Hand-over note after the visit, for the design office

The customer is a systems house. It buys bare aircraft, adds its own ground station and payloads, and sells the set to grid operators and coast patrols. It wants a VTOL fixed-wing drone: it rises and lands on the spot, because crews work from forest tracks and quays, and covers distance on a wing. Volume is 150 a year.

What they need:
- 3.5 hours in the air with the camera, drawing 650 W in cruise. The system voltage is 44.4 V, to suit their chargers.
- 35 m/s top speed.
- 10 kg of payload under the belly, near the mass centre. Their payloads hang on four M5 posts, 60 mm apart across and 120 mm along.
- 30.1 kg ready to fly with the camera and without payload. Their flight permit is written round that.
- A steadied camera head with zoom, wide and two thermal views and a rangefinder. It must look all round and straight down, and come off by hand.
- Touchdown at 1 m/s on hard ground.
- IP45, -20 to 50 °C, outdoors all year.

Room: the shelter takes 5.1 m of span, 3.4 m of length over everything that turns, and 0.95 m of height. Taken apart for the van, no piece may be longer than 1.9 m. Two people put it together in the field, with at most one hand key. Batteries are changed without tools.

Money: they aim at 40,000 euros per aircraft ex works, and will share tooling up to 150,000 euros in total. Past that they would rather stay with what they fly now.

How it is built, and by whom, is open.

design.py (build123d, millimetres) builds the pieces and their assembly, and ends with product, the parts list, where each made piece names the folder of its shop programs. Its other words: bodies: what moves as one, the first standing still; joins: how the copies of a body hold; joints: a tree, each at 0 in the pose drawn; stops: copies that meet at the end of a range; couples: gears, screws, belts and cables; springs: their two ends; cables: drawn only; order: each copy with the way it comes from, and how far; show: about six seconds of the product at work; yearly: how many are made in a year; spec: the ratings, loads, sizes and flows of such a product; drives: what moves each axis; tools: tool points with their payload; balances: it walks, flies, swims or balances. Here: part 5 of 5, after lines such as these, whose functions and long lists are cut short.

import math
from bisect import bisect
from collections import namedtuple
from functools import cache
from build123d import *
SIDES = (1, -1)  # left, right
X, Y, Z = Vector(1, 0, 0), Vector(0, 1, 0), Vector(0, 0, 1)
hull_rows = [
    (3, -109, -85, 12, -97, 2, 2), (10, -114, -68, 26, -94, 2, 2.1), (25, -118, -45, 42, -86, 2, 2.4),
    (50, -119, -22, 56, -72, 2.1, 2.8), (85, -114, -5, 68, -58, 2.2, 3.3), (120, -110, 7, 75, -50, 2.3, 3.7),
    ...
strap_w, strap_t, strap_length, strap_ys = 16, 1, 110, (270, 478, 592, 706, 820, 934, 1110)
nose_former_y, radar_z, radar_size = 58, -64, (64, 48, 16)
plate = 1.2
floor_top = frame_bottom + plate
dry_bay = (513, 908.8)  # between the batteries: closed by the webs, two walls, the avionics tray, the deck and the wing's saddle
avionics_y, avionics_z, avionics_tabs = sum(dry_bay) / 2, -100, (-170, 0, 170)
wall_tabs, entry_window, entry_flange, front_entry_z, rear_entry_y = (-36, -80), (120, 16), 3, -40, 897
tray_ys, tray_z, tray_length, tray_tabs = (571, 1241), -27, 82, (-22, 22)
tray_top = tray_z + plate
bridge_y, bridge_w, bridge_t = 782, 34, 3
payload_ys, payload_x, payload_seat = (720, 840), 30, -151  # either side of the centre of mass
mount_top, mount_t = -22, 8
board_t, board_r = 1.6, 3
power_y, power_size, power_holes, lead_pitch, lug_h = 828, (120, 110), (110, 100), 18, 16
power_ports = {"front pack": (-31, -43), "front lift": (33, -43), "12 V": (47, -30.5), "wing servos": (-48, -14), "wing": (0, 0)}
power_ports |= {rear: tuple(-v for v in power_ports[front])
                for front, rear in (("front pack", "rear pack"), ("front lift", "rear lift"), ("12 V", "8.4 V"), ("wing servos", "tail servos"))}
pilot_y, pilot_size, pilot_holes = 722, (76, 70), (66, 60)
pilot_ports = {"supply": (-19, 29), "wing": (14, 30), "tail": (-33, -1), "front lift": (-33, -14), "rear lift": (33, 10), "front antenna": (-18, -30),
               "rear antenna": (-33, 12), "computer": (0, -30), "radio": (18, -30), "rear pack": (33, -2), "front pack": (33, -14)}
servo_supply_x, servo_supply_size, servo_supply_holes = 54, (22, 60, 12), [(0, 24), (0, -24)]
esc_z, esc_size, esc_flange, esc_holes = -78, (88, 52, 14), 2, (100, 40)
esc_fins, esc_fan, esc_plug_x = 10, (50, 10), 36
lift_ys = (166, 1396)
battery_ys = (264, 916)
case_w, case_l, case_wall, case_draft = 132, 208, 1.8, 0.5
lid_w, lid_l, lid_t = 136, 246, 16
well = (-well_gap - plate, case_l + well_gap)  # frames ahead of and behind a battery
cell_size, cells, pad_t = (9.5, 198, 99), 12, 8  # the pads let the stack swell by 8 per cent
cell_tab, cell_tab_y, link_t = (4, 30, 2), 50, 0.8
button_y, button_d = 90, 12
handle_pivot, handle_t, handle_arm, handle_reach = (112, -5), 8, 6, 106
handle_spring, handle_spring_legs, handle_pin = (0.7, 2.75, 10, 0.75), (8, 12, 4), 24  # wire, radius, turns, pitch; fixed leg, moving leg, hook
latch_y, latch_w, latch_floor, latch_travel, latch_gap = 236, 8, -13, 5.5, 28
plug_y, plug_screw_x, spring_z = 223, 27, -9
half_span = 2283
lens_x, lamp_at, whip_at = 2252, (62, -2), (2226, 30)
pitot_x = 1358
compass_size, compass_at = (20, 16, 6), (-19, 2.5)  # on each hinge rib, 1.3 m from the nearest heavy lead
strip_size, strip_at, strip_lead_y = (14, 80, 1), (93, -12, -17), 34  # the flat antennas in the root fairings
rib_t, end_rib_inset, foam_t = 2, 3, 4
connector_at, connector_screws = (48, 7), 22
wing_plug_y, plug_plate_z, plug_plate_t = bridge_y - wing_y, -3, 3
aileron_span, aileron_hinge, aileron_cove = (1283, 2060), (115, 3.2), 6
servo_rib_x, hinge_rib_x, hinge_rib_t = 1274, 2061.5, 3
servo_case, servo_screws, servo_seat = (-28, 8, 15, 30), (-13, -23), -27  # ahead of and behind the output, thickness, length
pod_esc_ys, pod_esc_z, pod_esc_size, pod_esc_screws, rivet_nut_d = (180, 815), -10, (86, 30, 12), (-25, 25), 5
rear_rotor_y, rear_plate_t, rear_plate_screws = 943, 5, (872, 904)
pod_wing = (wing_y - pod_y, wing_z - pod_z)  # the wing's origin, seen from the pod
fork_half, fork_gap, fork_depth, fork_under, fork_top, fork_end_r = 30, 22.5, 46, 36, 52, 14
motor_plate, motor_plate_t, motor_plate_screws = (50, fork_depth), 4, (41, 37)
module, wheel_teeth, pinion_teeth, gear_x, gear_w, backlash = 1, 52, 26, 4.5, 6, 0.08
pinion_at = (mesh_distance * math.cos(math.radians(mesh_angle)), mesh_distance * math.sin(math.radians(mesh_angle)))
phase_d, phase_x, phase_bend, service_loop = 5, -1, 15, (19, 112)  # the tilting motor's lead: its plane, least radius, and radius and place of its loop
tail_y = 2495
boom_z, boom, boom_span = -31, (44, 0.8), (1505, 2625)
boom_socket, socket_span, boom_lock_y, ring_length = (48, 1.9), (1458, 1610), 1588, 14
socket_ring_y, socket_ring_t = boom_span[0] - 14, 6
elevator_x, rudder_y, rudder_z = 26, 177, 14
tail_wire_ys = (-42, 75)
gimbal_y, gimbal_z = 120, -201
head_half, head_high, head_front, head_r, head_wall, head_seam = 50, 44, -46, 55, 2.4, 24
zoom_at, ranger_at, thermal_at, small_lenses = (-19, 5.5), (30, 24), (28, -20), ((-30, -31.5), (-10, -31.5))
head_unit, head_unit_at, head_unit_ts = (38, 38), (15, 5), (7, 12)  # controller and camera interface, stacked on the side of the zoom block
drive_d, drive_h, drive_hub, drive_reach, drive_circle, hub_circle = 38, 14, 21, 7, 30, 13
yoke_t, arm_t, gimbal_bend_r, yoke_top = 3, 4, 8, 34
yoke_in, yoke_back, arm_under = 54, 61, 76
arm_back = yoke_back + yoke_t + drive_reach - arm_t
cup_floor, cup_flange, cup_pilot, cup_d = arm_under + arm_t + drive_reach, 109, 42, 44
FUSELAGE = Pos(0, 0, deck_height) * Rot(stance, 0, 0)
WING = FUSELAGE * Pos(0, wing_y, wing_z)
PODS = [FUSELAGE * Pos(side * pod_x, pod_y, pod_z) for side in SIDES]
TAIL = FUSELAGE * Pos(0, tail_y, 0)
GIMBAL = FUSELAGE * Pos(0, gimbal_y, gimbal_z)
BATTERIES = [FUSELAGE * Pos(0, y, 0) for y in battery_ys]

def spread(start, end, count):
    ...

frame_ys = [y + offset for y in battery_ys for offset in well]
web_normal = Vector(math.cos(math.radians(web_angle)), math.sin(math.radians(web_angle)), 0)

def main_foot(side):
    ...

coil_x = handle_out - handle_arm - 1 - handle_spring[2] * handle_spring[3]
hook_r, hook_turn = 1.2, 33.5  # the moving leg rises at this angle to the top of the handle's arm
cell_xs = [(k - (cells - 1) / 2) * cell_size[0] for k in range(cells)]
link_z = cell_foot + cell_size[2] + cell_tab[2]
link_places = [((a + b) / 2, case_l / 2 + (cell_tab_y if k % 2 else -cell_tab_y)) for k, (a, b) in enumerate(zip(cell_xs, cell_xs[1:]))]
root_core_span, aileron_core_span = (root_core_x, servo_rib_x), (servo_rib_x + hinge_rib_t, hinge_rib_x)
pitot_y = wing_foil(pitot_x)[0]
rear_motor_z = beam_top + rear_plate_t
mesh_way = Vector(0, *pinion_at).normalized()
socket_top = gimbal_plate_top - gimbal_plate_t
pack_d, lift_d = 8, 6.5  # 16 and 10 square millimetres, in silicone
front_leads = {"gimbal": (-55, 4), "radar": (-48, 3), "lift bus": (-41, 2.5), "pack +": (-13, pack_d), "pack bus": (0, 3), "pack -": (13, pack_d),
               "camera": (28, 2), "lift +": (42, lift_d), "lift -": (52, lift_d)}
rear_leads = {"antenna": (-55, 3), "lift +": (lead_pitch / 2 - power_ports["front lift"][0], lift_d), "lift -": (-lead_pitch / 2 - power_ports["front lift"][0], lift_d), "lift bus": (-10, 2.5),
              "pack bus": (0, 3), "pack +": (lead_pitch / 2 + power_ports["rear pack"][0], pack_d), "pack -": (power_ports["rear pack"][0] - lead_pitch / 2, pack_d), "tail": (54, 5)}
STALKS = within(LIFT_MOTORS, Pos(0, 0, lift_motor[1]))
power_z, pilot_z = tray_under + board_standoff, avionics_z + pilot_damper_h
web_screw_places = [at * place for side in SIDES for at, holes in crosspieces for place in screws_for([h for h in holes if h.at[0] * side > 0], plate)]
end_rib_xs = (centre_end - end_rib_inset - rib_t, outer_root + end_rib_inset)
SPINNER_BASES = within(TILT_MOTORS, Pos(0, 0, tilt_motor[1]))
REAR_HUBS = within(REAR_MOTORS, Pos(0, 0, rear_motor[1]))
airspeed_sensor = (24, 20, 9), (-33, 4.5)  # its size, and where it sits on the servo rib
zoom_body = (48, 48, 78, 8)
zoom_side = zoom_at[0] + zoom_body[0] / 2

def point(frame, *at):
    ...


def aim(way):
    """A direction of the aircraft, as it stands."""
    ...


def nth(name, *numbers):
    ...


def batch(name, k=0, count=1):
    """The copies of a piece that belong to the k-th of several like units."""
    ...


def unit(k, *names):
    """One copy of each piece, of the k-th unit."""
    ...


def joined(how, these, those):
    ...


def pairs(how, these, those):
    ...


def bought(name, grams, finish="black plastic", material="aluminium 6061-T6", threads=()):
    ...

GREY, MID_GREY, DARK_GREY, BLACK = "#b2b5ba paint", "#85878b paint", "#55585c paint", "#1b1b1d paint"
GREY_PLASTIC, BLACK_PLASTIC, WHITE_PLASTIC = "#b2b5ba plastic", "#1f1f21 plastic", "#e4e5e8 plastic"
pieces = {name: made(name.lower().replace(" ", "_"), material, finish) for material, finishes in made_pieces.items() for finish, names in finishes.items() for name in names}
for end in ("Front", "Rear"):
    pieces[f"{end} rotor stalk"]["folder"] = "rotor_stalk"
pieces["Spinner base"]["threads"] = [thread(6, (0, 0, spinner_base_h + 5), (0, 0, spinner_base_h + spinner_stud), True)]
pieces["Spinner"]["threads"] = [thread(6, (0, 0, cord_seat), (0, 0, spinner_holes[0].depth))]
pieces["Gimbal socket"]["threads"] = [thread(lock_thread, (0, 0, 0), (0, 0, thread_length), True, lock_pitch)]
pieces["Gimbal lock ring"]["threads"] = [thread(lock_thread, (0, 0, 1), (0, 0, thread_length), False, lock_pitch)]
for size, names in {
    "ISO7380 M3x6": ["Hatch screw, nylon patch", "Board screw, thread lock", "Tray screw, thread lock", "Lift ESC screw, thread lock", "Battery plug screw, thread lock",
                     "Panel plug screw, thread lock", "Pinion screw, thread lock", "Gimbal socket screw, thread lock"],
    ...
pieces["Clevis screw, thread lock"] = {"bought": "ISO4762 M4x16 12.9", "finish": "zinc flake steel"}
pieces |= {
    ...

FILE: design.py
    "Nose camera": bought("sealed board camera in a 16 mm barrel, 5 V", 12, "#85878b plastic", material="PBT-GF30"),
    "Vision computer": bought("sealed vision computer 12 V 15 W", 190, BLACK),
    "Radio": bought("video and control radio 0.9, 2.4, 5.2 and 5.8 GHz, 12 V 10 W, with ADS-B receiver", 120, BLACK),
    "Whip antenna": bought("whip antenna 2.4, 5.2 and 5.8 GHz", 3, GREY_PLASTIC, "TPE"),
    "Link antenna": bought("self-adhesive strip antenna 900 MHz, 80 x 14, with coaxial lead", 3, "green plastic", "FR4"),
    "Traffic antenna": bought("self-adhesive strip antenna 1090 MHz for ADS-B, 80 x 14, with coaxial lead", 3, "green plastic", "FR4"),
    "Compass": bought("potted three-axis compass, 8.4 V, CAN", 4, material="PBT-GF30"),
    "Airspeed probe": bought("pitot-static tube 4 x 72", 4, "aluminium"),
    "Airspeed sensor": bought("potted differential pressure sensor, 8.4 V, CAN", 7),
    "Navigation lamp": bought("navigation LED 5 mm with driver, 8.4 V", 0.5, "clear", "PC"),
    "Zoom camera": bought("35x zoom camera block 12 V", 260, "#0e0f12 plastic"),
    "Long thermal camera": bought("thermal camera 640 x 512, 45 mm lens, 5 V", 95, "#a8a05a paint"),
    "Short thermal camera": bought("thermal camera 640 x 512, 13 mm lens, 5 V", 25, "#24342e plastic"),
    "Wide camera": bought("wide camera 12 MP, 5 V", 12, "#2f7a5c plastic"),
    "Laser rangefinder": bought("laser rangefinder 2000 m, 5 V", 35, "#2f7a5c plastic"),
    "Gimbal controller": bought("three-axis gimbal controller with gyroscopes and accelerometers, 12 V, CAN", 10, material="FR4"),
    "Camera interface": bought("video encoder for four cameras and a rangefinder, Ethernet, 12 V, with 12 V and 5 V 3 A camera outlets", 24, BLACK),
}

HANDS, ENDS = ("left", "right"), ("front", "rear")
SKINS = [unit(0, f"{hand} wing skin upper", f"{hand} wing skin lower") for hand in ("Left", "Right")]
POD_SHELLS = [unit(0, f"{hand} pod outer shell", f"{hand} pod inner shell") for hand in ("Left", "Right")]
CENTRE_SKINS, SHELLS = unit(0, "Centre wing skin upper", "Centre wing skin lower"), unit(0, "Fuselage shell left", "Fuselage shell right")
WEBS, BAY_WALLS = unit(0, "Web left", "Web right"), unit(0, "Front bay wall", "Rear bay wall")
NOSE_CORES, REAR_CORES = ([f"Middle {end} core-1", *batch(f"Centre {end} core", 0, 2)] for end in ("nose", "rear"))
CAMERAS = unit(0, "Zoom camera", "Long thermal camera", "Short thermal camera", "Wide camera", "Laser rangefinder")
HEAD_UNITS = unit(0, "Gimbal controller", "Camera interface")

bodies = {"airframe": ["Web left-1"]}
joints, drives, couples, stops, springs = [], [], [], [], []


def hinge(name, on, copies, frame, at, axis, span=None, **more):
    bodies[name] = copies
    joints.append({"name": name, "type": "hinge", "on": on, "moves": name, "at": point(frame, *at), "axis": aim(axis), **({"range": list(span)} if span else {}), **more})


def slide(name, on, copies, frame, at, axis, span, **more):
    hinge(name, on, copies, frame, at, axis, span, **more)
    joints[-1]["type"] = "slide"


def drive(joint, by, rated, peak, speed):
    drives.append({"joint": joint, "by": by, "rated": rated, "peak": peak, "speed": speed})


for k, end in enumerate(ENDS):
    hinge(f"{end} lift rotor", "airframe", [*unit(k, "Lift motor rotor", "Rotor knob"), *batch("Stalk screw, thread lock", k, 4), *batch("Lift hub screw, thread lock", k, 4),
                                            *[f"{end.title()} {name}-1" for name in ("rotor stalk", "lift propeller")]], STALKS[k], (0, 0, 0), Z)
    drive(f"{end} lift rotor", unit(k, "Lift motor stator", "Lift motor rotor"), 7, 11, 3200 * 6)

for k, (hand, side) in enumerate(zip(HANDS, SIDES)):
    hinge(f"{hand} tilt", "airframe", [*unit(k, "Tilt fork", "Tilt shaft", "Tilt wheel", "Wheel pin", "Front pod motor stator"), *batch("Fork pin", k, 2), *batch("Tilt spacer", k, 2),
                                       *batch("Tilt bearing inner ring", k, 2), *batch("Front pod motor screw, thread lock", k, 4), *unit(k, "Tilt motor plate", "Lead bush"),
                                       *batch("Motor plate screw, thread lock", k, 4)], PODS[k], (0, 0, 0), X, (-12, 90))
    hinge(f"{hand} tilt pinion", "airframe", unit(k, "Tilt servo output", "Tilt pinion", "Pinion washer", "Pinion screw, thread lock"), PODS[k], (gear_x, *pinion_at), X)
    couples.append({"follows": f"{hand} tilt pinion", "drive": f"{hand} tilt", "ratio": -wheel_teeth / pinion_teeth, "between": unit(k, "Tilt pinion", "Tilt wheel")})
    drive(f"{hand} tilt", unit(k, "Tilt servo", "Tilt servo output"), 4, 8, 90)
    hinge(f"{hand} front rotor", f"{hand} tilt", [*unit(k, "Front pod motor rotor", "Spinner base", "Front pod propeller", "Spinner O-ring", "Spinner"), *batch("Spinner base screw, thread lock", k, 2), *batch("Pod drive pin", k, 2)],
          SPINNER_BASES[k], (0, 0, 0), Z)
    drive(f"{hand} front rotor", unit(k, "Front pod motor stator", "Front pod motor rotor"), 1, 1.5, 8500 * 6)
    hinge(f"{hand} rear rotor", "airframe", [*unit(k, "Rear pod motor rotor", "Rear pod hub", "Rear pod propeller", "Hub cap"), *batch("Hub screw, thread lock", k, 2)], REAR_HUBS[k], (0, 0, 0), Z)
    drive(f"{hand} rear rotor", unit(k, "Rear pod motor stator", "Rear pod motor rotor"), 0.9, 1.4, 6000 * 6)
    hinge(f"{hand} aileron", "airframe", [f"Aileron {hand}-1", *unit(k, "Aileron rod", "Surface servo hub")], WING, (side * aileron_span[0], *aileron_hinge), X, (-20, 20))

hinge("elevator", "airframe", [*nth("Tail flap", 1, 2), *nth("Flap rod", 1, 2), "Surface servo hub-3"], TAIL, (0, 0, 0), X, (-25, 25))
hinge("rudder", "airframe", ["Tail flap-3", "Flap rod-3", "Surface servo hub-4"], TAIL, (0, rudder_y, rudder_z), Z, (-25, 25))
for k, joint in enumerate(("left aileron", "right aileron", "elevator", "rudder")):
    drive(joint, unit(k, "Surface servo", "Surface servo hub"), 1.2, 2.5, 300)

hinge("gimbal pan", "airframe", ["Gimbal arm-1", "Gimbal motor rotor-1", "Gimbal motor stator-2", *batch("Gimbal hub screw, nylon patch", 0, 3), *batch("Gimbal stator screw, thread lock", 1, 4)],
      GIMBAL, (0, 0, cup_floor), Z, (-320, 320))
hinge("gimbal roll", "gimbal pan", ["Gimbal yoke-1", "Gimbal motor rotor-2", "Gimbal motor stator-3", "Pitch pivot-1", "Pitch bearing inner ring-1", *batch("Gimbal hub screw, nylon patch", 1, 3),
                                    *batch("Gimbal stator screw, thread lock", 2, 4), *batch("Pivot screw, thread lock", 0, 4)], GIMBAL, (0, arm_back, 0), Y, (-40, 40))
hinge("gimbal pitch", "gimbal roll", ["Camera head front-1", "Camera head rear-1", "Gimbal motor rotor-3", "Pitch bearing outer ring-1", *CAMERAS, *HEAD_UNITS, *batch("Gimbal hub screw, nylon patch", 2, 3),
                                      *batch("Head insert", 0, 3), *batch("Head screw", 0, 2)], GIMBAL, (0, 0, 0), -X, (-120, 30))
for k, joint in enumerate(("gimbal pan", "gimbal roll", "gimbal pitch")):
    drive(joint, unit(k, "Gimbal motor stator", "Gimbal motor rotor"), 0.12, 0.3, 100)

for k, (end, frame) in enumerate(zip(ENDS, BATTERIES)):
    battery = f"{end} battery"
    slide(battery, "airframe", [*unit(k, "Battery case", "Battery lid", "Battery management unit", "Battery socket", "Pack membrane", "Handle spring", "Latch cover", "Latch spring", "Power button", "Power button cap"),
                                *batch("Cell", k, cells), *batch("Cell tab", k, 2 * cells), *batch("Cell link", k, cells - 1), *batch("Cell pad", k, 2),
                                *batch("Battery socket screw", k, 2), *batch("Handle pin", k, 2), *batch("Lid magnet", k, 2), *batch("Latch cover screw", k, 3)],
          frame, (0, case_l / 2, floor_top), Z, (0, 130), comes_out=True, holds_by="hand", after={f"{end} {hand} latch": latch_travel for hand in HANDS})
    stops.append({"joint": battery, "at": 0, "between": unit(k, "Battery case", "Well floor")})
    hinge(f"{end} handle", battery, [*unit(k, "Battery handle"), *batch("Handle magnet", k, 2)], frame, (0, *handle_pivot), -X, (0, 109))
    stops += [{"joint": f"{end} handle", "at": at, "between": unit(k, "Battery handle", "Battery lid")} for at in (0, 109)]
    hook = (Pos(coil_x, *handle_pivot) * Rot(-hook_turn, 0, 0) * Pos(handle_spring[2] * handle_spring[3] + handle_spring_legs[2], -handle_spring_legs[1], -handle_spring[1])).position
    springs.append({"copy": f"Handle spring-{k + 1}", "from": [battery, point(frame, coil_x, handle_pivot[0] + handle_spring_legs[0], handle_pivot[1] - handle_spring[1])],
                    "to": [f"{end} handle", point(frame, *hook)]})
    for latch, hand, side in zip(batch("Battery latch", k, 2), HANDS, SIDES):
        slide(f"{end} {hand} latch", battery, [latch], frame, (side * 40, latch_y, spring_z), -X * side, (0, latch_travel))
        stops += [{"joint": f"{end} {hand} latch", "at": at, "between": [latch, f"Latch cover-{k + 1}"]} for at in (0, latch_travel)]
    springs.append({"copy": f"Latch spring-{k + 1}", "from": [f"{end} left latch", point(frame, latch_gap / 2, latch_y, spring_z)],
                    "to": [f"{end} right latch", point(frame, -latch_gap / 2, latch_y, spring_z)]})

joins = [
    *joined("glue", ["Boom block-1", "Socket ring-1"], ["Boom socket-1"]),
    *joined("glue", [*batch("Frame", 0, 3), *BAY_WALLS, *batch("Well floor", 0, 2), *batch("Top tray", 0, 2), *unit(0, "Avionics tray", "Socket bridge", "Crank frame", "Boom block", "Deck")], WEBS),
    *joined("glue", BAY_WALLS, ["Avionics tray-1", "Deck-1"]), ["Front cable entry-1", BAY_WALLS[0], "glue"], ["Rear cable entry-1", "Avionics tray-1", "glue"],
    *joined("glue", batch("Hatch ledge", 0, 2), ["Deck-1"]), *pairs("glue", batch("Hatch seal", 0, 2), batch("Hatch ledge", 0, 2)),
    *joined("glue", batch("Vent membrane", 0, 2), ["Hatch-1"]), *joined("glue", batch("Vent mesh", 0, 2), ["Hatch-2"]),
    *joined("glue", batch("Longeron", 0, 2), ["Web left-1"]), *joined("glue", batch("Longeron", 1, 2), ["Web right-1"]), *joined("press", batch("Clinch nut", 1, 8), ["Avionics tray-1"]),
    *joined("glue", batch("Shell former", 0, 4), ["Web left-1", SHELLS[0]]), *joined("glue", batch("Shell former", 1, 4), ["Web right-1", SHELLS[1]]),
    [*SHELLS, "glue"], *joined("glue", [*unit(0, "Deck", "Nose camera", "Nose former"), *batch("Keel strap", 0, len(strap_ys))], SHELLS), ["Nose radar-1", "Nose former-1", "glue"],
    *joined("press", batch("Hatch post", 0, 4), ["Top tray-1"]), *joined("press", batch("Hatch post", 1, 4), ["Top tray-2"]), *joined("press", batch("Board post", 0, 4), ["Avionics tray-1"]),
    *joined("glue", batch("Foot", 0, 2), ["Main leg bow-1"]), ["Nose foot-1", "Nose leg-1", "glue"],
    ["Tail plug-1", "Boom ring-1", "glue"],
    *joined("glue", [*batch("Centre rib", 0, 2), *REAR_CORES, *nth("End rib", 1, 3)], ["Centre spar-1", "Rear spar-1", *CENTRE_SKINS]),
    *joined("glue", NOSE_CORES, ["Centre spar-1", *CENTRE_SKINS]), ["Spar sleeve-1", "Centre spar-1", "glue"],
    [*CENTRE_SKINS, "glue"], *joined("glue", ["Plug plate-1"], batch("Centre rib", 0, 2)),
    *joined("glue", unit(0, "Wing saddle", "Root fairing left", "Root fairing right"), CENTRE_SKINS[1:]),
    ["Link antenna-1", "Root fairing left-1", "glue"], ["Traffic antenna-1", "Root fairing right-1", "glue"],
    *joined("glue", [*batch("Boom ring", 0, 2), "Tail saddle-1", "Tail cone-1", "Fin spar-1"], ["Tail boom-1"]),
    *joined("overmould", batch("Tailplane half", 0, 2), ["Tail spar-1"]), *joined("overmould", ["Fin-1"], unit(0, "Fin spar", "Fin peg")),
    *joined("glue", unit(0, "Fin", "Fin spar", "Fin peg"), ["Tail cone-1"]), *pairs("overmould", batch("Tail flap", 0, 3), batch("Flap rod", 0, 3)),
    *pairs("press", batch("Tip pin", 0, 3), ["Tail spar-1", "Tail spar-1", "Fin spar-1"]), ["Tail spar-1", "Tail saddle-1", "glue"],
    *pairs("glue", [*batch("Aileron rod", 0, 2), *batch("Flap rod", 0, 3)], nth("Surface servo hub", 1, 2, 3, 3, 4)),  # with retaining compound that lets go when warmed
    *pairs("glue", nth("Hinge bush", 3, 4, 5), [*batch("Tailplane tip", 0, 2), "Fin tip-1"]),
    ["Gimbal contacts-1", "Gimbal socket-1", "glue"], ["Gimbal contact plate-1", "Gimbal cup-1", "glue"],
    ["Gimbal key pin-1", "Gimbal socket-1", "press"],
    *joined("press", batch("Head insert", 0, 3), ["Camera head front-1"]),  # melted in
    ["Pitch bearing inner ring-1", "Pitch pivot-1", "glue"], *joined("glue", [*CAMERAS, "Pitch bearing outer ring-1"], ["Camera head front-1"]),
    [HEAD_UNITS[0], CAMERAS[0], "glue"], [*HEAD_UNITS, "glue"],
]
for k, hand in enumerate(HANDS):
    pack, tabs, links = batch("Cell", k, cells), batch("Cell tab", k, 2 * cells), batch("Cell link", k, cells - 1)
    cores = unit(0, f"Root core {hand}", f"Aileron core {hand}")
    joins += [
        *joined("press", batch("Pod drive pin", k, 2), unit(k, "Spinner base")), *joined("crimp", batch("Rivet nut", k, 4), unit(k, "Pod beam")),
        *joined("press", batch("Clinch nut", k, 4), nth("Frame", 2 * k + 1)), *joined("glue", batch("Battery shoe", k, 2), unit(k, "Well floor")),
        *joined("glue", batch("Handle magnet", k, 2), unit(k, "Battery handle")), *joined("glue", batch("Lid magnet", k, 2), unit(k, "Battery lid")),
        *pairs("glue", pack, pack[1:]), *pairs("glue", batch("Cell pad", k, 2), (pack[-1], pack[0])), *joined("glue", [*pack, *unit(k, "Battery lid")], unit(k, "Battery case")),
        *[[link, tabs[2 * (n + step) + n % 2], "weld"] for n, link in enumerate(links) for step in (0, 1)],  # by laser
        *[[tab, pack[n // 2], "glue"] for n, tab in enumerate(tabs)],  # heat-sealed in the pouch by the cell's maker
        *joined("glue", unit(k, "Battery management unit", "Power button", "Pack membrane"), unit(k, "Battery lid")), *joined("glue", batch("Handle pin", k, 2), unit(k, "Battery lid")),
        *joined("glue", [*unit(k, "Spar plug", "Spar collar", "Servo rib"), *cores, *batch("Spar bush", k, 2)], unit(k, "Outer spar")),
        *joined("glue", [*batch("Spar bush", k, 2), *batch("Hinge arm", k, 2), cores[1], *unit(k, "Hinge rib")], unit(k, "Tip spar")),
        *joined("glue", batch("Hinge arm", k, 2), cores[1:]), [*unit(k, "Airspeed sensor", "Servo rib"), "glue"], [*unit(k, "Compass", "Hinge rib"), "glue"],
        [*unit(k, "Servo door"), SKINS[k][1], "glue"],  # by tape that peels off
        *joined("glue", [*unit(k, "Incidence collar"), cores[0]], unit(k, "Incidence tube")), *joined("glue", nth("End rib", 2 * k + 2), unit(k, "Spar collar", "Incidence collar")),
        *joined("glue", [*cores, *nth("End rib", 2 * k + 2), *unit(k, "Servo rib", "Hinge rib", "Tip foam rib")], SKINS[k]),
        [*SKINS[k], "glue"], [f"Aileron {hand}-1", *unit(k, "Aileron rod"), "overmould"], [*unit(k, "Hinge bush", "Hinge rib"), "glue"],
        *joined("glue", [f"Wing tip {hand}-1", f"Pitot mount {hand}-1"], SKINS[k]), *joined("glue", [f"Tip lens {hand}-1", *unit(k, "Navigation lamp", "Whip antenna")], [f"Wing tip {hand}-1"]),
        [*unit(k, "Airspeed probe"), f"Pitot mount {hand}-1", "glue"],
        *joined("glue", batch("Pod former", k, 3), [*unit(k, "Pod beam"), *POD_SHELLS[k]]), [*POD_SHELLS[k], "glue"], *joined("glue", unit(k, "Pylon cover front", "Pylon cover rear"), POD_SHELLS[k]),
        [*unit(k, "Pylon socket", "Pylon"), "glue"], [*unit(k, "Pylon", "Outer spar"), "clamp"], *joined("glue", unit(k, "Pod nose cover", "Gear cover"), unit(k, "Tilt housing")),
        [*unit(k, "Tilt pinion", "Tilt servo output"), "glue"], [*unit(k, "Lead bush", "Tilt motor plate"), "glue"], [*unit(k, "Tilt housing", "Pod beam"), "glue"],
        *joined("press", unit(k, "Cruise stop pin", "Hover stop pin"), unit(k, "Tilt housing")),
        *joined("glue", batch("Tilt bearing outer ring", k, 2), unit(k, "Tilt housing")), *joined("glue", batch("Tilt bearing inner ring", k, 2), unit(k, "Tilt shaft")),
        *joined("press", batch("Fork pin", k, 2), unit(k, "Tilt fork")), [*unit(k, "Wheel pin", "Tilt wheel"), "press"],
    ]


# Order of assembly

def put(names, way=None, travel=40):
    names = [names] if isinstance(names, str) else names
    return {"put": names, **({"from": aim(way), "travel": travel} if way else {})}


def group(name, *steps):
    return {"group": name, "steps": list(steps)}


def each(names, way, travel=40):
    return [put(name, way, travel) for name in names]


def both_ways(names, way, travel=40):
    """The first half of the copies from one side, the rest from the other."""
    half = len(names) // 2
    return [put(names[:half], way, travel), put(names[half:], -way, travel)]


def web_screw_steps(k, side):
    """The screws of one web; those of the rear mount stand square to its slanted end."""
    names = batch("Web screw, thread lock", k, len(web_screw_places) // 2)
    return [put([*names[:2], *names[6:], *batch("Block screw, thread lock", k, 4)], X * side, 15), put(names[2:6], Vector(side * web_normal.X, web_normal.Y), 15)]


def fuselage_steps():
    steps = []
    for k, (frame, way) in enumerate((("Frame-1", -Y), ("Frame-3", Y))):
        steps += [group(f"{ENDS[k]} wall", put(frame), put(batch("Clinch nut", k, 4), way, 10), *([put("Battery plug-2", Y), put(batch("Battery plug screw, thread lock", 1, 2), -Y, 15)] if k else []),
                        put(unit(k, "Lift ESC"), -way), put(batch("Lift ESC screw, thread lock", k, 4), -way, 15)),
                  group(f"{ENDS[k]} floor", put(unit(k, "Well floor")), put(batch("Battery shoe", k, 2), Z)),
                  group(f"{ENDS[k]} drive", put(f"{ENDS[k].title()} mount-1"), put(unit(k, "Lift motor stator", "Lift motor rotor"), Z, 50), put(batch("Lift motor screw, thread lock", k, 4), -Z, 20)),
                  group(f"{ENDS[k]} antenna", put(unit(k, "Top tray")), put(batch("Hatch post", k, 4), -Z, 30), put(unit(k, "GNSS antenna"), Z), put(unit(k, "Panel nut"), -Z, 15))]
    return [
        *steps,
        group("middle wall", put("Frame-2"), put("Battery plug-1", Y), put(batch("Battery plug screw, thread lock", 0, 2), -Y, 15)),
        group("socket bridge", put("Socket bridge-1"), put("Wing socket-1", Z), put("Panel nut-3", -Z, 15)),
        group("avionics", put("Avionics tray-1"), put([*batch("Board post", 0, 4), *batch("Clinch nut", 1, 8)], -Z, 15),
              put([*batch("Controller damper", 0, 4), *batch("Servo supply", 0, 2), *unit(0, "Vision computer", "Radio", "Rear cable entry")], Z),
              put(batch("Tray screw, thread lock", 0, 4), -Z, 15), put(["Power board-1", "Flight controller-1"], Z),
              put([*batch("Board screw, thread lock", 0, 8), *batch("Unit screw, thread lock", 0, 8)], Z, 30)),
        group("bay wall", put("Front bay wall-1"), put("Front cable entry-1", -Y, 15)),
        group("tail socket", put("Socket ring-1"), put(unit(0, "Tail socket", "Tail socket insert"), Y, 25), put("Panel nut-5", -Y, 15)),
        group("boom seat", put("Boom block-1"), put("Boom socket-1", Y, 50), put("@tail socket", -Y, 60)),
        group("nose spring", put("Nose leaf-1"), put("Nose clevis-1", -Z), put(batch("Clevis screw, thread lock", 0, 2), Z, 20), *both_ways(batch("Nose leg bearer", 0, 2), -Y, 20)),
        put("Web right-1"),
        *each(["@front wall", "@middle wall", "Rear bay wall-1", "@rear wall", "@avionics", "@bay wall", "@front antenna", "@socket bridge", "@rear antenna", "Crank frame-1",
               "@front drive", "@rear drive", "@boom seat", "@nose spring"], X, 150),
        put([*batch("Wing bearer", 0, 2), *batch("Main leg bearer", 0, 2), *batch("Payload bearer", 0, 2)], X, 150),
        *each(["@front floor", "@rear floor"], X, 150),
        *web_screw_steps(1, -1), put("Web left-1", X, 60), *web_screw_steps(0, 1), *both_ways(batch("Longeron", 0, 4), X),
        group("gimbal mount", put("Gimbal socket-1"), put(["Gimbal key pin-1", "Gimbal contacts-1"], -Z), put("Gimbal plate-1", Z), put(batch("Gimbal socket screw, thread lock", 0, 4), Z, 15)),
        put(batch("Gimbal damper", 0, 4), -Z), put("@gimbal mount", -Z, 60), put(batch("Damper screw, thread lock", 0, 4), -Z, 50),
        group("radar", put("Nose former-1"), put("Nose radar-1", -Y)),
        group("right side", put(SHELLS[1]), put(batch("Keel strap", 0, len(strap_ys)), X), put("@radar", X, 70)),
        *both_ways(batch("Shell former", 0, 8), X), put("@right side", -X, 150), put(SHELLS[0], X, 120), put("Nose camera-1", -Y),
        group("deck", put("Deck-1"), put(batch("Hatch ledge", 0, 2), -Z), put(batch("Hatch seal", 0, 2), Z)), put("@deck", Z),
        *[group(f"{end} hatch", put(unit(k, "Hatch")), put(batch(vent, 0, 2), -Z)) for k, (end, vent) in enumerate(zip(ENDS, ("Vent membrane", "Vent mesh")))],
        *each([f"@{end} hatch" for end in ENDS], Z), put(batch("Hatch screw, nylon patch", 0, 8), Z, 15),
        put("Main leg bow-1", -Z), put(batch("Bow bolt, thread lock", 0, 4), -Z, 25), put("Nose leg-1", -Z), put(batch("Nose leg screw, thread lock", 0, 2), X, 25),
        *[put(f"Foot-{k + 1}", -main_foot(side).z_axis.direction, 20) for k, side in enumerate(SIDES)], put("Nose foot-1", -Z, 20),
    ]


def end_rib_group(n, way):
    return group(f"end rib {n}", put(f"End rib-{n}"), put(f"Panel plug-{n}", -way), put(batch("Panel plug screw, thread lock", n - 1, 2), way, 15))


def centre_wing_steps():
    return [end_rib_group(1, X), end_rib_group(3, -X),
            *[group(f"{hand} fairing", put(f"Root fairing {hand}-1"), put(f"{antenna} antenna-1", Z, 15)) for hand, antenna in zip(HANDS, ("Link", "Traffic"))],
            group("wing plug", put("Plug plate-1"), put("Wing plug-1", Z, 50), put("Panel nut-4", -Z)),
            group("centre wing", put(["Centre spar-1", "Rear spar-1"]), put("Spar sleeve-1", X, 1080), put("Centre rib-1", X, 760), put("@wing plug", -X, 760), put("Centre rib-2", -X, 760),
                  put("@end rib 1", X, 60), put("@end rib 3", -X, 60), put([*NOSE_CORES, *REAR_CORES], Z, 50),
                  *both_ways(CENTRE_SKINS, Z, 60), *each(["Wing saddle-1", *[f"@{hand} fairing" for hand in HANDS]], -Z)),
            put("@centre wing", Z, 80), put(batch("Wing bolt", 0, 4), Z, 50)]


def pod_steps(k, hand, side):
    return [
        group(f"{hand} front drive", put(unit(k, "Tilt motor plate")), put(unit(k, "Lead bush"), -Z, 15),
              put(unit(k, "Front pod motor stator", "Front pod motor rotor"), Z), put(batch("Front pod motor screw, thread lock", k, 4), -Z, 20)),
        group(f"{hand} rear drive", put(unit(k, "Rear motor plate")), put(unit(k, "Rear pod motor stator", "Rear pod motor rotor"), Z), put(batch("Rear pod motor screw, thread lock", k, 4), -Z, 20)),
        group(f"{hand} nose", put(unit(k, "Tilt housing")), put(unit(k, "Cruise stop pin", "Hover stop pin"), X, 15),
              *[put([f"Tilt bearing outer ring-{2 * k + n}", f"Tilt bearing inner ring-{2 * k + n}"], X * s, 15) for n, s in zip((1, 2), SIDES)],
              put(unit(k, "Tilt wheel"), Z, 70), put(unit(k, "Gear cover"), Z), *both_ways(batch("Tilt spacer", k, 2), X, 15), put(unit(k, "Tilt fork"), Z, 60), put(unit(k, "Tilt shaft"), X, 70),
              put(batch("Fork pin", k, 2), -Y, 30), put(unit(k, "Wheel pin"), -mesh_way, 60),
              put(unit(k, "Tilt servo", "Tilt servo output"), -X, 50), put(batch("Tilt servo screw, thread lock", k, 2), -X, 20),
              *each(unit(k, "Tilt pinion", "Pinion washer", "Pinion screw, thread lock"), X, 30), put(unit(k, "Pod nose cover"), -Y, 70),
              put(f"@{hand} front drive", Z), put(batch("Motor plate screw, thread lock", k, 4), Z, 15)),
        group(f"{hand} pod", put(unit(k, "Pod beam")), put(nth("Pod former", 3 * k + 1), -Y, 200), *each(nth("Pod former", 3 * k + 2, 3 * k + 3), Y, 300),
              put(f"@{hand} nose", -Y, 50), *both_ways(batch("Spigot screw, thread lock", k, 2), X, 15),
              put([*unit(k, "Pylon")], Z), put(f"@{hand} rear drive", Z), put(batch("Beam screw, thread lock", k, 4), -Z, 30), put(unit(k, "Pylon socket"), X),
              put(batch("Rivet nut", k, 4), -X * side, 15), *both_ways(POD_SHELLS[k], X * side, 60),
              put(batch("Pod ESC", k, 2), -X * side), put(batch("Pod ESC screw, thread lock", k, 4), -X * side, 30),
              *each(unit(k, "Pylon cover rear", "Pylon cover front"), Z, 90),
              put(unit(k, "Spinner base"), Z), put([*batch("Spinner base screw, thread lock", k, 2), *batch("Pod drive pin", k, 2)], Z), *each(unit(k, "Front pod propeller", "Spinner O-ring", "Spinner"), Z),
              *each(unit(k, "Rear pod hub", "Rear pod propeller", "Hub cap"), Z), put(batch("Hub screw, thread lock", k, 2), Z, 30)),
    ]

def outer_wing_steps(k, hand, side):
    out = X * side
    return [
        end_rib_group(2 * k + 2, -out),
        group(f"{hand} hinge rib", put(unit(k, "Hinge rib")), put(unit(k, "Hinge bush"), -out, 15), put(unit(k, "Compass"), out, 15)),
        group(f"{hand} aileron", put(unit(k, "Aileron rod")), {"put": [f"Aileron {hand}-1"], "in_place": "poured"}),
        group(f"{hand} wing", put(unit(k, "Outer spar")), put(unit(k, "Spar plug"), -out, 200), *each(batch("Spar bush", k, 2), out, 170), put(unit(k, "Spar collar"), -out, 280),
              put(f"@end rib {2 * k + 2}", out, 620), put(unit(k, "Incidence collar"), -out, 60), put(unit(k, "Incidence tube"), -out, 350),
              put(unit(k, "Servo rib"), out, 170), put(unit(k, "Tip spar"), out, 170),
              *each(batch("Hinge arm", k, 2), out, 580), put(unit(k, "Airspeed sensor"), out), put(f"@{hand} aileron", Y, 30), put(f"@{hand} hinge rib", out, 30),
              put(unit(0, f"Root core {hand}", f"Aileron core {hand}"), Z, 50),
              put(unit(k, "Surface servo", "Surface servo hub"), -out, 15), put(batch("Aileron servo screw, thread lock", k, 2), -out, 35),
              put(SKINS[k][1], -Z, 60), put(unit(k, "Tip foam rib"), Z), put(SKINS[k][0], Z, 60), put(unit(k, "Servo door"), -Z),
              put(f"Wing tip {hand}-1", out), put(unit(k, "Navigation lamp"), out), put(f"Tip lens {hand}-1", out), put(unit(k, "Whip antenna"), -Z),
              put(f"Pitot mount {hand}-1", -Y), put(unit(k, "Airspeed probe"), -Y), put(f"@{hand} pod", -out, 280), put(unit(k, "Pod clamp screw"), Z)),
        put(f"@{hand} wing", out, 260), put(unit(k, "Wing lock screw"), Z, 20),
    ]


def tail_steps():
    flaps = [group(f"flap {k + 1}", put(unit(k, "Flap rod")), {"put": unit(k, "Tail flap"), "in_place": "poured"}) for k in range(3)]
    tips = [group(f"tip {k + 1}", put(tip), put(nth("Hinge bush", k + 3), -way, 15)) for k, (tip, way) in enumerate((("Tailplane tip-1", X), ("Tailplane tip-2", -X), ("Fin tip-1", Z)))]
    return [
        *flaps, *tips,
        group("tailplane", put("Tail spar-1"), {"put": batch("Tailplane half", 0, 2), "in_place": "poured"}),
        group("fin", put(["Fin spar-1", "Fin peg-1"]), {"put": ["Fin-1"], "in_place": "poured"}),
        group("tail", put("Tail boom-1"), *each(["Boom ring-2", "Boom ring-1"], -Y, 100), put("Tail plug-1", -Y),
              put("Tail saddle-1", Z), put("Tail cone-1", Y, 130),
              put(unit(2, "Surface servo", "Surface servo hub"), Z), put(unit(3, "Surface servo", "Surface servo hub"), -Z, 65),
              put("Rudder servo plug-1", -Z), put("Servo plug screw-1", X, 25), put("@tailplane", Z), put("Tail cap-1", Z),
              put(batch("Tail cap screw", 0, 4), Z, 25), put("@fin", Z, 80),
              *[put(f"@{name} {k + 1}", way, 30) for name in ("flap", "tip") for k, way in enumerate((X, -X, Z))], put(batch("Tip pin", 0, 2), Z, 20), put("Tip pin-3", X, 20)),
        put("@tail", Y, 140), put("Boom lock screw-1", -Z, 20),
    ]


def gimbal_steps():
    def motor(k, way):
        return [put(unit(k, "Gimbal motor stator", "Gimbal motor rotor"), way), put(batch("Gimbal stator screw, thread lock", k, 4), way, 40)]

    hub = lambda k, way: put(batch("Gimbal hub screw, nylon patch", k, 3), way, 45)
    return [
        group("camera", put("Camera head front-1"), put(batch("Head insert", 0, 3), X, 10), put(["Pitch bearing outer ring-1", "Pitch bearing inner ring-1"], -X, 10),
              *each([*CAMERAS, *HEAD_UNITS], Y, 110), put("Camera head rear-1", Y), put(batch("Head screw", 0, 2), Y, 40)),
        group("pan drive", put("Gimbal cup-1"), *motor(0, Z), *each(unit(0, "Gimbal O-ring", "Gimbal lock ring"), -Z, 50)),
        group("gimbal", put("Gimbal yoke-1"), put("@camera", -Y, 110), put("Pitch pivot-1", -X), put(batch("Pivot screw, thread lock", 0, 4), -X, 15), *motor(2, X), hub(2, X),
              put("Gimbal arm-1", Z, 110), *motor(1, Y), hub(1, Y), put("@pan drive", Z), hub(0, Z), put("Gimbal contact plate-1", Z)),
        put("@gimbal", -Z, 60),
    ]


def battery_steps(k, end):
    pack = [put([f"Cell-{n + 1}", *batch("Cell tab", n, 2)], X, 15) for n in range(k * cells, (k + 1) * cells)]
    return [
        group(f"{end} stack", *pack, put(batch("Cell link", k, cells - 1), Z, 10), *both_ways(batch("Cell pad", k, 2), X, 15)),
        group(f"{end} handle", put(unit(k, "Battery handle")), put(batch("Handle magnet", k, 2), -Z, 10)),
        group(f"{end} lid", put(unit(k, "Battery lid")), put(unit(k, "Battery management unit", "Battery socket", "Pack membrane"), -Z), put(batch("Battery socket screw", k, 2), -Z, 20),
              put(batch("Lid magnet", k, 2), Z, 20), put(unit(k, "Power button", "Power button cap"), Z, 20), put(f"@{end} handle", Z), put(unit(k, "Handle spring"), Z),
              *both_ways(batch("Handle pin", k, 2), X, 30)),
        group(f"{end} battery", put(unit(k, "Battery case")), put(f"@{end} stack", Z, 110), put(f"@{end} lid", Z)),
        put(f"@{end} battery", Z, 130),
        *[{"put": [latch], "path": [[-side * latch_travel, 0, 0], [20 * v for v in aim(Z)]]} for latch, side in zip(batch("Battery latch", k, 2), SIDES)],
        *each(unit(k, "Latch spring", "Latch cover"), Z), put(batch("Latch cover screw", k, 3), Z, 15),
    ]


def lift_rotor_steps(k, end):
    return [put(f"{end.title()} rotor stalk-1", Z), put(batch("Stalk screw, thread lock", k, 4), Z, 50),
            *each([f"{end.title()} lift propeller-1", *unit(k, "Rotor knob")], Z), put(batch("Lift hub screw, thread lock", k, 4), Z, 35)]


order = [*fuselage_steps(), *centre_wing_steps(),
         *[step for k, (hand, side) in enumerate(zip(HANDS, SIDES)) for step in (*pod_steps(k, hand, side), *outer_wing_steps(k, hand, side))],
         *tail_steps(), *gimbal_steps(), *[step for k, end in enumerate(ENDS) for step in (*battery_steps(k, end), *lift_rotor_steps(k, end))]]


# Wiring
# A cable drawn as one is a sleeved bundle of cores; looms are tied to the webs and beams, with edge strip where they pass a plate

def cable(d, frame, *points, body="airframe", finish="black rubber"):
    """A cable through points of one frame; a point may name another body as its fourth entry."""
    spots = [Vector(point(frame, *p[:3])) for p in points]
    legs = [(b - a).normalized() for a, b in zip(spots, spots[1:])]
    ways = [(a + b).normalized() for a, b in zip((legs[0], *legs), (*legs, legs[-1]))]
    return {"d": d, "finish": finish, "through": [[p[3] if len(p) > 3 else body, list(spot), [round(v, 4) for v in way]] for p, spot, way in zip(points, spots, ways)]}


def laid(d, frame, *corners, body="airframe", finish="black rubber"):
    """A cable that runs straight from corner to corner, and rounds each with a radius of a little over three diameters."""
    corners = [Vector(corner) for corner in corners]
    legs = [(b - a).normalized() for a, b in zip(corners, corners[1:])]
    spots = [(corners[0], legs[0])]
    for corner, before, after in zip(corners[1:], legs, legs[1:]):
        setback = 3.2 * d * math.tan(math.radians(before.get_angle(after)) / 2)
        spots += [(corner - before * setback, before), (corner + after * setback, after)]
    spots.append((corners[-1], legs[-1]))
    return {"d": d, "finish": finish, "through": [[body, point(frame, *at), aim(way)] for at, way in spots]}


def twin(d, frame, *points, body="airframe"):
    """A red and a black lead, side by side."""
    return [cable(d, frame, *[(p[0] + s * (d + 0.4) / 2, p[1], p[2]) for p in points], body=body, finish=f"{colour} rubber") for s, colour in zip(SIDES, ("black", "red"))]


POLES = (("+", "red rubber"), ("-", "black rubber"))
lug_z, wing_socket_z, antenna_z = power_z + board_t + lug_h, tray_top - 12, tray_top - 8


def lug(name, pole):
    """Where a heavy lead's ring lug is screwed to its terminal on the power board."""
    x, y = power_ports[name]
    return x + math.copysign(lead_pitch / 2, y or -1) * (1 if pole == "+" else -1), power_y + y, lug_z


def power_plug(name, z):
    """From a plug on the power board up to z."""
    x, y = power_ports[name]
    return [(x, power_y + y, power_z + board_t + 3), (x, power_y + y, z)]


def pilot_plug(name, z):
    x, y = pilot_ports[name]
    return [(x, pilot_y + y, pilot_z + board_t + 3), (x, pilot_y + y, z)]


def through_front(name, ahead=25):
    """Out of the dry bay, and so far ahead of its wall down behind the front battery's well."""
    x = front_leads[name][0]
    return [(x, dry_bay[0] + 40, front_entry_z), (x, dry_bay[0] - ahead, front_entry_z), (x, dry_bay[0] - ahead, -143)]


def through_rear(name, top, x, z):
    """Down out of the dry bay, and aft through the windows of the leg bearers at x, z."""
    entry = rear_leads[name][0]
    return [(entry, rear_entry_y, top), (entry, rear_entry_y, z), (x, 1020, z)]


def heavy_cables():
    front_esc, rear_esc = frame_ys[0] + plate - esc_size[2] - 5, frame_ys[-1] + esc_size[2] + 5
    sockets = [y + 2 * plug_y - well[1] - plate for y in battery_ys]
    leads = []
    for (pole, finish), s in zip(POLES, SIDES):
        pack, lift = front_leads[f"pack {pole}"][0], front_leads[f"lift {pole}"][0]
        start = lug("front pack", pole)
        leads += [laid(pack_d, FUSELAGE, start, (start[0], 768, lug_z), (start[0], 735, -50), (start[0], 690, -50), (pack, 600, front_entry_z - 3), (pack, 545, front_entry_z), (pack, sockets[0], front_entry_z), finish=finish)]
        start, x = lug("front lift", pole), esc_plug_x - s * 3.5
        leads += [laid(lift_d, FUSELAGE, start, (start[0], 770, lug_z), (start[0], 738, -50), (lift, 620, -50), *through_front(f"lift {pole}"), (x, 400, -143), (x, 300, -143), (x, front_esc + 20, -140), (x, front_esc, -120),
                       (x, front_esc, esc_z - 16), finish=finish)]
        x = 8.5 + s * 4.3
        leads += [laid(pack_d, FUSELAGE, lug("rear pack", pole), *through_rear(f"pack {pole}", lug_z, x, -143.5), (x, 1186, -143.5), (s * 12, 1186, front_entry_z), (s * 12, sockets[1], front_entry_z), finish=finish)]
        x, end = s * 3.5 - 8, s * 3.5 - esc_plug_x
        leads += [laid(lift_d, FUSELAGE, lug("rear lift", pole), *through_rear(f"lift {pole}", lug_z, x, -143.5), (x, 1108, -143.5), (end, rear_esc, -137), (end, rear_esc, esc_z - 16), finish=finish)]
        leads += [laid(lift_d, FUSELAGE, lug("wing", pole), (-s * 5, bridge_y, lug_z), (-s * 5, bridge_y, wing_socket_z), finish=finish)]
    return [*leads,
            laid(9, FUSELAGE, (-esc_plug_x, front_esc - 5, esc_z + 8), (-esc_plug_x, 205, esc_z + 8), (0, lift_ys[0], esc_z + 12), (0, lift_ys[0], mount_top)),
            laid(9, FUSELAGE, (esc_plug_x, rear_esc + 5, esc_z + 8), (esc_plug_x, 1220, esc_z + 8), (0, 1340, esc_z + 12), (0, lift_ys[1], esc_z + 12), (0, lift_ys[1], mount_top))]


def light_cables():
    front_esc, rear_esc = frame_ys[0] + plate - esc_size[2] - 5, frame_ys[-1] + esc_size[2] + 5
    sockets = [y + 2 * plug_y - well[1] - plate for y in battery_ys]
    unit_z, supply_x, supply_ys = avionics_z + 7, servo_supply_x, [pilot_y + s * servo_supply_size[1] / 2 for s in SIDES]
    lead = lambda d, *corners: laid(d, FUSELAGE, *corners)
    return [
        # supplies
        lead(3, *power_plug("8.4 V", -58), *pilot_plug("supply", -58)[::-1]),
        lead(3, *power_plug("12 V", -64), (44, 690, -64), (40, 680, unit_z), (40, 669, unit_z)),
        lead(3, *power_plug("12 V", -58), (62, 760, -58), (62, 600, unit_z), (62, 568, unit_z), (50, 568, unit_z)),
        lead(3, *power_plug("wing servos", -70), (-supply_x, 790, -70), (-supply_x, 764, unit_z), (-supply_x, supply_ys[0], unit_z)),
        lead(3, *power_plug("tail servos", -70), (supply_x + 3, 790, -70), (supply_x + 3, 764, unit_z), (supply_x + 3, supply_ys[0], unit_z)),
        lead(3, (-supply_x, supply_ys[1], unit_z), (-supply_x, 680, unit_z), (-supply_x, 680, -62), (-6, bridge_y - 6, -62), (-6, bridge_y - 6, wing_socket_z)),
        lead(3, (supply_x + 3, supply_ys[1], unit_z), (supply_x + 3, 680, unit_z), (supply_x + 3, 680, -50), (rear_leads["tail"][0], 800, -50)),
        # signals in the dry bay
        lead(3, *pilot_plug("wing", -68), (6, bridge_y - 6, -68), (6, bridge_y - 6, wing_socket_z)),
        lead(4, (-50, 568, unit_z), (-63, 568, unit_z), (-63, 604, unit_z), (-63, 660, -56), (0, bridge_y - 8, -56), (0, bridge_y - 8, wing_socket_z)),  # four coaxial leads
        lead(2.5, *pilot_plug("computer", -66), (0, 660, -66), (0, 660, avionics_z + 16)),
        lead(2.5, *pilot_plug("radio", -66), (18, 570, -66), (18, 570, avionics_z + 14)),
        lead(3, (0, 591, unit_z), (0, 581, unit_z)),
        lead(3, *pilot_plug("front antenna", -60), (0, tray_ys[0], -60), (0, tray_ys[0], antenna_z)),
        # forward
        lead(3, *pilot_plug("front pack", -56), (8, 640, -52), (4, 590, -46), (0, 545, front_entry_z), (0, sockets[0], front_entry_z)),
        lead(2.5, *pilot_plug("front lift", -66), (-41, 640, -60), *through_front("lift bus"), (-30, 400, -143), (-30, front_esc + 22, -140), (-32, front_esc, -120), (-32, front_esc, esc_z - 16)),
        lead(4, (-30, 610, avionics_z + 16), (-30, 610, -62), *through_front("gimbal"), (-44, 400, -143), (-44, 265, -140), (-54, 232, -100), (-50, 200, -52), (-10, 150, -40), (0, gimbal_y, -40), (0, gimbal_y, gimbal_z + socket_top)),
        lead(3, (-18, 610, avionics_z + 16), (-18, 610, -66), *through_front("radar"), (-37, 400, -143), (-37, 268, -141), (-58, 215, -88), (-52, 110, -80), (0, 80, radar_z), (0, nose_former_y, radar_z)),
        lead(2, (28, 610, avionics_z + 16), (28, 610, -66), *through_front("camera", ahead=12), (26, 400, -143), (25, 268, -141), (22, 232, -114), (24, 205, -104), (48, 125, -88), (46, 100, -88), (18, 80, -96),
             (0, 72, hull_rows[0][4]), (0, 24.9, hull_rows[0][4])),
        # aft
        lead(2.5, *pilot_plug("rear lift", -64), (20, 800, -62), *through_rear("lift bus", -62, -14, -134), (-14, 1110, -134), (esc_plug_x, rear_esc, -125), (esc_plug_x, rear_esc, esc_z - 16)),
        lead(3, *pilot_plug("rear pack", -58), (26, 800, -56), *through_rear("pack bus", -56, -7, -134), (-7, 1110, -134), (0, 1176, -134), (0, 1176, front_entry_z), (0, sockets[1], front_entry_z)),
        lead(3, *pilot_plug("rear antenna", -64), (-58, 780, -60), *through_rear("antenna", -60, 0, -134), (0, 1110, -134), (-8, tray_ys[1], -134), (0, tray_ys[1], antenna_z)),
        lead(2.5, *pilot_plug("tail", -44), (30, 750, -44), (rear_leads["tail"][0], 800, -50)),
        lead(5, (rear_leads["tail"][0], 800, -50), *through_rear("tail", -50, 9, -134), (9, 1110, -134), (24, 1200, -134), (14, 1320, -96), (6, 1400, -80), (0, socket_ring_y - 25, boom_z), (0, socket_ring_y - 6, boom_z)),
        cable(4, TAIL, (0, boom_span[0] + ring_length - tail_y, boom_z), (0, -850, boom_z), (0, -80, boom_z), (0, -50, -26), (0, tail_wire_ys[0], -12), (0, -38, -3), (0, servo_case[0], 1)),
        cable(3, TAIL, (6, boom_span[0] + ring_length - tail_y, boom_z), (6, -850, boom_z), (10, 0, boom_z), (10, 115, -28), (2, 138, -23), (0, rudder_y + servo_case[0], -21)),
    ]


def wing_cables(side, hand, pod):
    flip = lambda *points: [(side * p[0], *p[1:]) for p in points]
    y, z = connector_at
    plug_back, foot = end_rib_xs[1] + rib_t + 14, pod_wing[0] + y
    esc_x, tilt = -16, f"{hand} tilt"
    sensor_y, sensor_z = airspeed_sensor[1]
    sensor_end, compass_end = aileron_core_span[0] + airspeed_sensor[0][0], hinge_rib_x + hinge_rib_t + compass_size[0]
    radius, loop_y = service_loop
    loop = [(esc_x + radius * (1 - math.cos(a)), loop_y - radius * math.sin(a), a - 4) for a in spread(0, 2 * math.pi, 9)]
    return [
        cable(11, WING, *flip((18, wing_plug_y, z), (70, wing_plug_y + 2, z), (160, y, z), (end_rib_xs[0] - 14, y, z))),
        cable(3, WING, *flip((plug_back, y + 14, z), (1030, y + 14, z), (1200, 66, 6), (1245, 74, 4), (1259, aileron_hinge[0] + servo_case[0], aileron_hinge[1]))),
        laid(1.8, WING, *flip((strip_at[0], strip_lead_y - 6, strip_at[2] + 1), (strip_at[0], strip_lead_y, strip_at[2] + 4), (strip_at[0], strip_lead_y, z - 2), (18, strip_lead_y - 2, z - 2))),
        laid(2, WING, *flip((plug_back, y, z), (1275, y, 6), (1515, y, 3.2), (1795, y, 3.2), (compass_end + 16, y, 3.6), (compass_end + 16, *compass_at), (compass_end, *compass_at))),
        cable(2, WING, *flip((plug_back, y + 4, z), (1275, y + 4, 6), (1515, y + 4, 3.2), (1795, y + 4, 3.2), (2063, y + 6, 3.6), (2213, y + 8, 3), (2236, lamp_at[0], -1), (lens_x - 4, *lamp_at))),
        cable(2, WING, *flip((plug_back, y - 4, z), (1275, y - 4, 6), (1515, y - 4, 3.2), (1795, y - 4, 3.2), (2063, y - 4, 3.6), (2205, 36, 3.5), (2220, 32, 4), (*whip_at, 0))),
        laid(2, WING, *flip((plug_back, y - 16, z), (840, y - 16, z), (840, 10, 23.5), (840, -10, 23.5), (840, -40, 6), (1200, -56, 4.5), (1290, -56, 4.5), (1290, sensor_y - 10, sensor_z))),
        *[cable(3, WING, *flip((sensor_end, sensor_y + s * 4, sensor_z), (1325, sensor_y + s * 4 - 2, sensor_z), (pitot_x + s * 2 - 3, -50, 2), (pitot_x + s * 1.5, pitot_y + 24, 0.5), (pitot_x + s * 1.5, pitot_y + 12, 0)),
                finish="clear") for s in SIDES],  # the probe's two hoses
        cable(6, pod, *flip((-13, foot - 10, pod_wing[1]), (-10, foot - 14, 30), (-10, foot - 40, 8), (-10, 380, 5), (-10, 273, 5), (-14, 240, 1), (esc_x, pod_esc_ys[0] + 43, 0))),
        cable(6, pod, *flip((-13, foot + 10, pod_wing[1]), (-10, foot + 14, 30), (-10, foot + 40, 8), (-10, 600, 5), (-10, 743, 5), (-14, 760, 2), (esc_x, pod_esc_ys[1] - 43, 0))),
        cable(3, pod, *flip((esc_x, pod_esc_ys[0] - 43, 3), (-14, 122, 11)), (-16, 102, 12), (-22, 85, 2), (-22, pinion_at[0] + 30, -4)),
        cable(5, pod, *flip((esc_x, pod_esc_ys[1] + 43, -6), (-16, 895, -17), (-12, 920, -25), (-4, 937, -21), (0, rear_rotor_y - 1, -12), (0, rear_rotor_y, rear_motor_z))),
        # The sleeved phase lead makes one loose turn over the beam. Cruise draws 20 out of it, which closes its radius from 19 to 16
        cable(phase_d, pod, *flip((esc_x, pod_esc_ys[0] - 43, -4), *loop, (-12, 90, 6)), (phase_x - side * 3, 68, 12), (phase_x, 42, phase_bend), (phase_x, phase_bend + 1, phase_bend),
              (phase_x, 4.7, 19.7), (phase_x / 2, 0, 2 * phase_bend + 1, tilt), (0, 0, fork_top - 10, tilt), (0, 0, fork_top + motor_plate_t, tilt)),
    ]


def gimbal_cables():
    """Twelve ways (12 V, CAN and Ethernet) run from the contact plate through the three slip rings to the camera interface, as flat cables along arm and yoke."""
    pan, roll, pitch, over = "gimbal pan", "gimbal roll", "gimbal pitch", arm_under + arm_t + 0.8
    face, (y, z), half = zoom_side + sum(head_unit_ts), head_unit_at, head_unit[0] / 2
    x = face - head_unit_ts[1] / 2
    lead = lambda *corners: laid(1.2, GIMBAL, *corners, body=pitch)
    return [
        cable(3, GIMBAL, (0, 15, cup_flange + 3), (0, 15, cup_floor + drive_h)),
        cable(1.2, GIMBAL, (0, drive_hub / 2, over + 0.7), (0, 40, over), (0, 59, over), (0, 68.2, over - 3.8), (0, 71.9, over - 12.8), (0, 72.2, 34), (0, 76, drive_d / 2), body=pan),
        cable(1.2, GIMBAL, (drive_hub / 2, 65.4, 0), (30, 64.9, 0), (46, 64.9, 0), (54.4, 61.4, 0), (57.9, 53, 0), (58.2, 34, 0), (62, drive_d / 2, 0), body=roll),
        cable(3, GIMBAL, (head_half, 0, 0), (face, 0, 0), body=pitch),
        lead((x, y, z + half), (x, y, z + half + 5), (zoom_side + 3, y, z + half + 5), (zoom_side + 3, y, z + half)),  # controller
        lead((x, y + half, z), (x, y + half + 6, z), (zoom_at[0], y + half + 6, z), (zoom_at[0], head_front + head_wall + zoom_body[2], z)),  # zoom camera, 12 V
        lead((x, y - half, -10), (x + 4, -13.6, -12)),  # long thermal camera, 5 V like the rest
        lead((face, 4, 18), (ranger_at[0], 4, 18), (ranger_at[0], -5.6, 18)),
        *[lead((x, start, z - half), (x, start, -27), (lens_x, -8, lens_z), (lens_x, back, lens_z)) for (lens_x, lens_z), start, back in zip(small_lenses, (10, 4), (-19.6, -27.6))],
    ]


def battery_cables(end, frame):
    """Flat braids of 15 x 2 from the end cells to the management unit and on to the socket; a sense lead from each link; the button's lead, and the socket's signal lead."""
    body, top = f"{end} battery", link_z + link_t
    unit_front, unit_back, tab_y = handle_pivot[0] + 15, case_l - 9, case_l / 2 + cell_tab_y
    lead = lambda d, *points, **more: cable(d, frame, *points, body=body, **more)
    return [*[lead(2, (s * cell_xs[-1], tab_y, link_z), (s * 55, tab_y + 18, -14), (s * 54, tab_y + 30, -10), (s * 50, tab_y + 38, -9), finish=finish) for s, (_, finish) in zip(SIDES, POLES)],
            *[lead(2, (s * 11, unit_back, -11), (s * 11, plug_y - 9, -10.2), (s * 11, plug_y - 3.8, -11.8), (s * 11, plug_y - 2, -lid_t), finish=finish) for s, (_, finish) in zip(SIDES, POLES)],
            *[lead(1, (0.9 * x, y, top), (0.9 * x, y + 22, -15.5), (0.9 * x, unit_front, -12) if y < unit_front else (0.9 * x, y + 34, -14.5)) for x, y in link_places],
            lead(2, (0, button_y + button_d / 2, -9), (0, unit_front, -9)), lead(2, (0, unit_back, -11), (0, plug_y - 9, -10.2), (0, plug_y - 3.8, -11.8), (0, plug_y - 2, -lid_t))]


# Rails
#   44.4 V, 135 A in hover and 270 A at peak: two 12S 30 Ah packs side by side on the power board, each behind its own fuse and main switch, which close
#     only when their voltages match. Braking current goes back into the cells. Leads: packs 16, lift ESCs and wing 10, pods 6 square millimetres
#   12 V, 5 A: power board; vision computer, radio, and through the computer the radar, the nose camera and the gimbal (motors, controller, camera interface, zoom camera)
#   8.4 V, 5 A: power board; the flight controller alone, which takes this rail and the 12 V one through a diode each
#   8.4 V, 10 A, twice: the two servo supplies, each behind a fuse on the power board; one for the aileron servos, airspeed sensors, compasses and lamps, one for the tail's servos
#   12 V, 5 A, in each pod: the front pod ESC's outlet; the tilt servo
#   5 V, 2 A, twice: flight controller; one converter for its own chips, and one for the satellite antennas, each behind a resettable fuse
#   5 V, 3 A: camera interface; both thermal cameras, the wide camera and the rangefinder
# Drives
#   every ESC and servo hangs on both CAN buses, on pins of their own in each plug, and follows whichever is sound
#   lift motors: three phases from their lift ESCs, which take twin leads from the power board and CAN from the flight controller, and run their own fans
#   pod motors: three phases from their pod ESCs, which take 44.4 V and CAN through wing plug, panel plug and pylon socket
#   aileron servos, airspeed sensors, compasses, lamps and whip antennas: through the outer panel plugs; elevator and rudder servos: through the tail plug
#   radio: four coaxial leads through the wing plug, to the two whips (2.4, 5.2 and 5.8 GHz) and the strips in the root fairings (0.9 GHz and ADS-B)
#   gimbal motors: through the spring contacts and the slip rings; the gimbal controller steadies them by its own gyroscopes on the zoom block, and the
#     camera interface sends the video back the same way to the vision computer
#   camera in place: two bridged pads, on the gimbal's contact plate or the dummy's, close a loop that runs with the gimbal's lead and on through the vision computer
#     to the flight controller, which refuses take-off while it is open
#   on and off: the button in each lid works that pack's main switch, which closes only while the interlock pins of its plug are mated. The packs report by CAN
#   stop: the remote's stop disarms the ESCs through the flight controller. It opens the main switches only if two channels agree: the radio's filtered stop line,
#     and the processor's permit, given on the ground or on the coded stop message. Each pack has a gate and a line of its own, and the self-check reads the stop line back
cables = [*heavy_cables(), *light_cables(), *[c for side, hand, pod in zip(SIDES, HANDS, PODS) for c in wing_cables(side, hand, pod)], *gimbal_cables(),
          *[c for end, frame in zip(ENDS, BATTERIES) for c in battery_cables(end, frame)]]


def rotors(lift, front, rear):
    """Turns of the rotors, each its own way."""
    return {"front lift rotor": -360 * lift, "rear lift rotor": 360 * lift, **{f"{hand} front rotor": 360 * front for hand in HANDS}, **{f"{hand} rear rotor": -360 * rear for hand in HANDS}}


def surfaces(share):
    return {"left aileron": 20 * share, "right aileron": -20 * share, "elevator": 25 * share, "rudder": 25 * share}


show = [
    {"move": {**rotors(2, 3, 3), "gimbal pan": 70, "gimbal pitch": -40}, "seconds": 1.5, "steady": True},
    {"move": {**rotors(3.25, 6, 5.25), "left tilt": 90, "right tilt": 90, "gimbal pan": -70, "gimbal roll": 12}, "seconds": 1.5},
    {"move": {**rotors(3.25, 8, 5.25), **surfaces(1), "gimbal pitch": -90, "gimbal roll": -12}, "seconds": 0.8},
    {"move": {**rotors(3.25, 10, 5.25), **surfaces(-1), "gimbal pan": 0, "gimbal roll": 0}, "seconds": 0.8},
    {"move": {**rotors(5, 13, 8), **surfaces(0), "left tilt": 0, "right tilt": 0, "gimbal pitch": 0}, "seconds": 1.5},
]

product = {
    "name": "Tilt-rotor VTOL fixed-wing drone",
    "yearly": 150,
    "pieces": pieces,
    "bodies": bodies,
    "joins": joins,
    "joints": joints,
    "stops": stops,
    "couples": couples,
    "springs": springs,
    "drives": drives,
    "tools": [{"on": "Payload bearer-1", "at": point(FUSELAGE, 0, sum(payload_ys) / 2, payload_seat), "payload_kg": 10}],  # it hangs between both bearers
    "balances": True,  # in wing flight it needs the gimbal, or a dummy of its weight, in the lock ring
    "cables": cables,
    "order": order,
    "show": show,
    "spec": {"grams": 30100,
             "size": [2 * half_span, 2735, 823.6], "volts": 44.4, "watts": 650, "run_hours": 3.5, "ip": 45, "celsius": [-20, 50], "use": "aircraft, outdoor"},
}
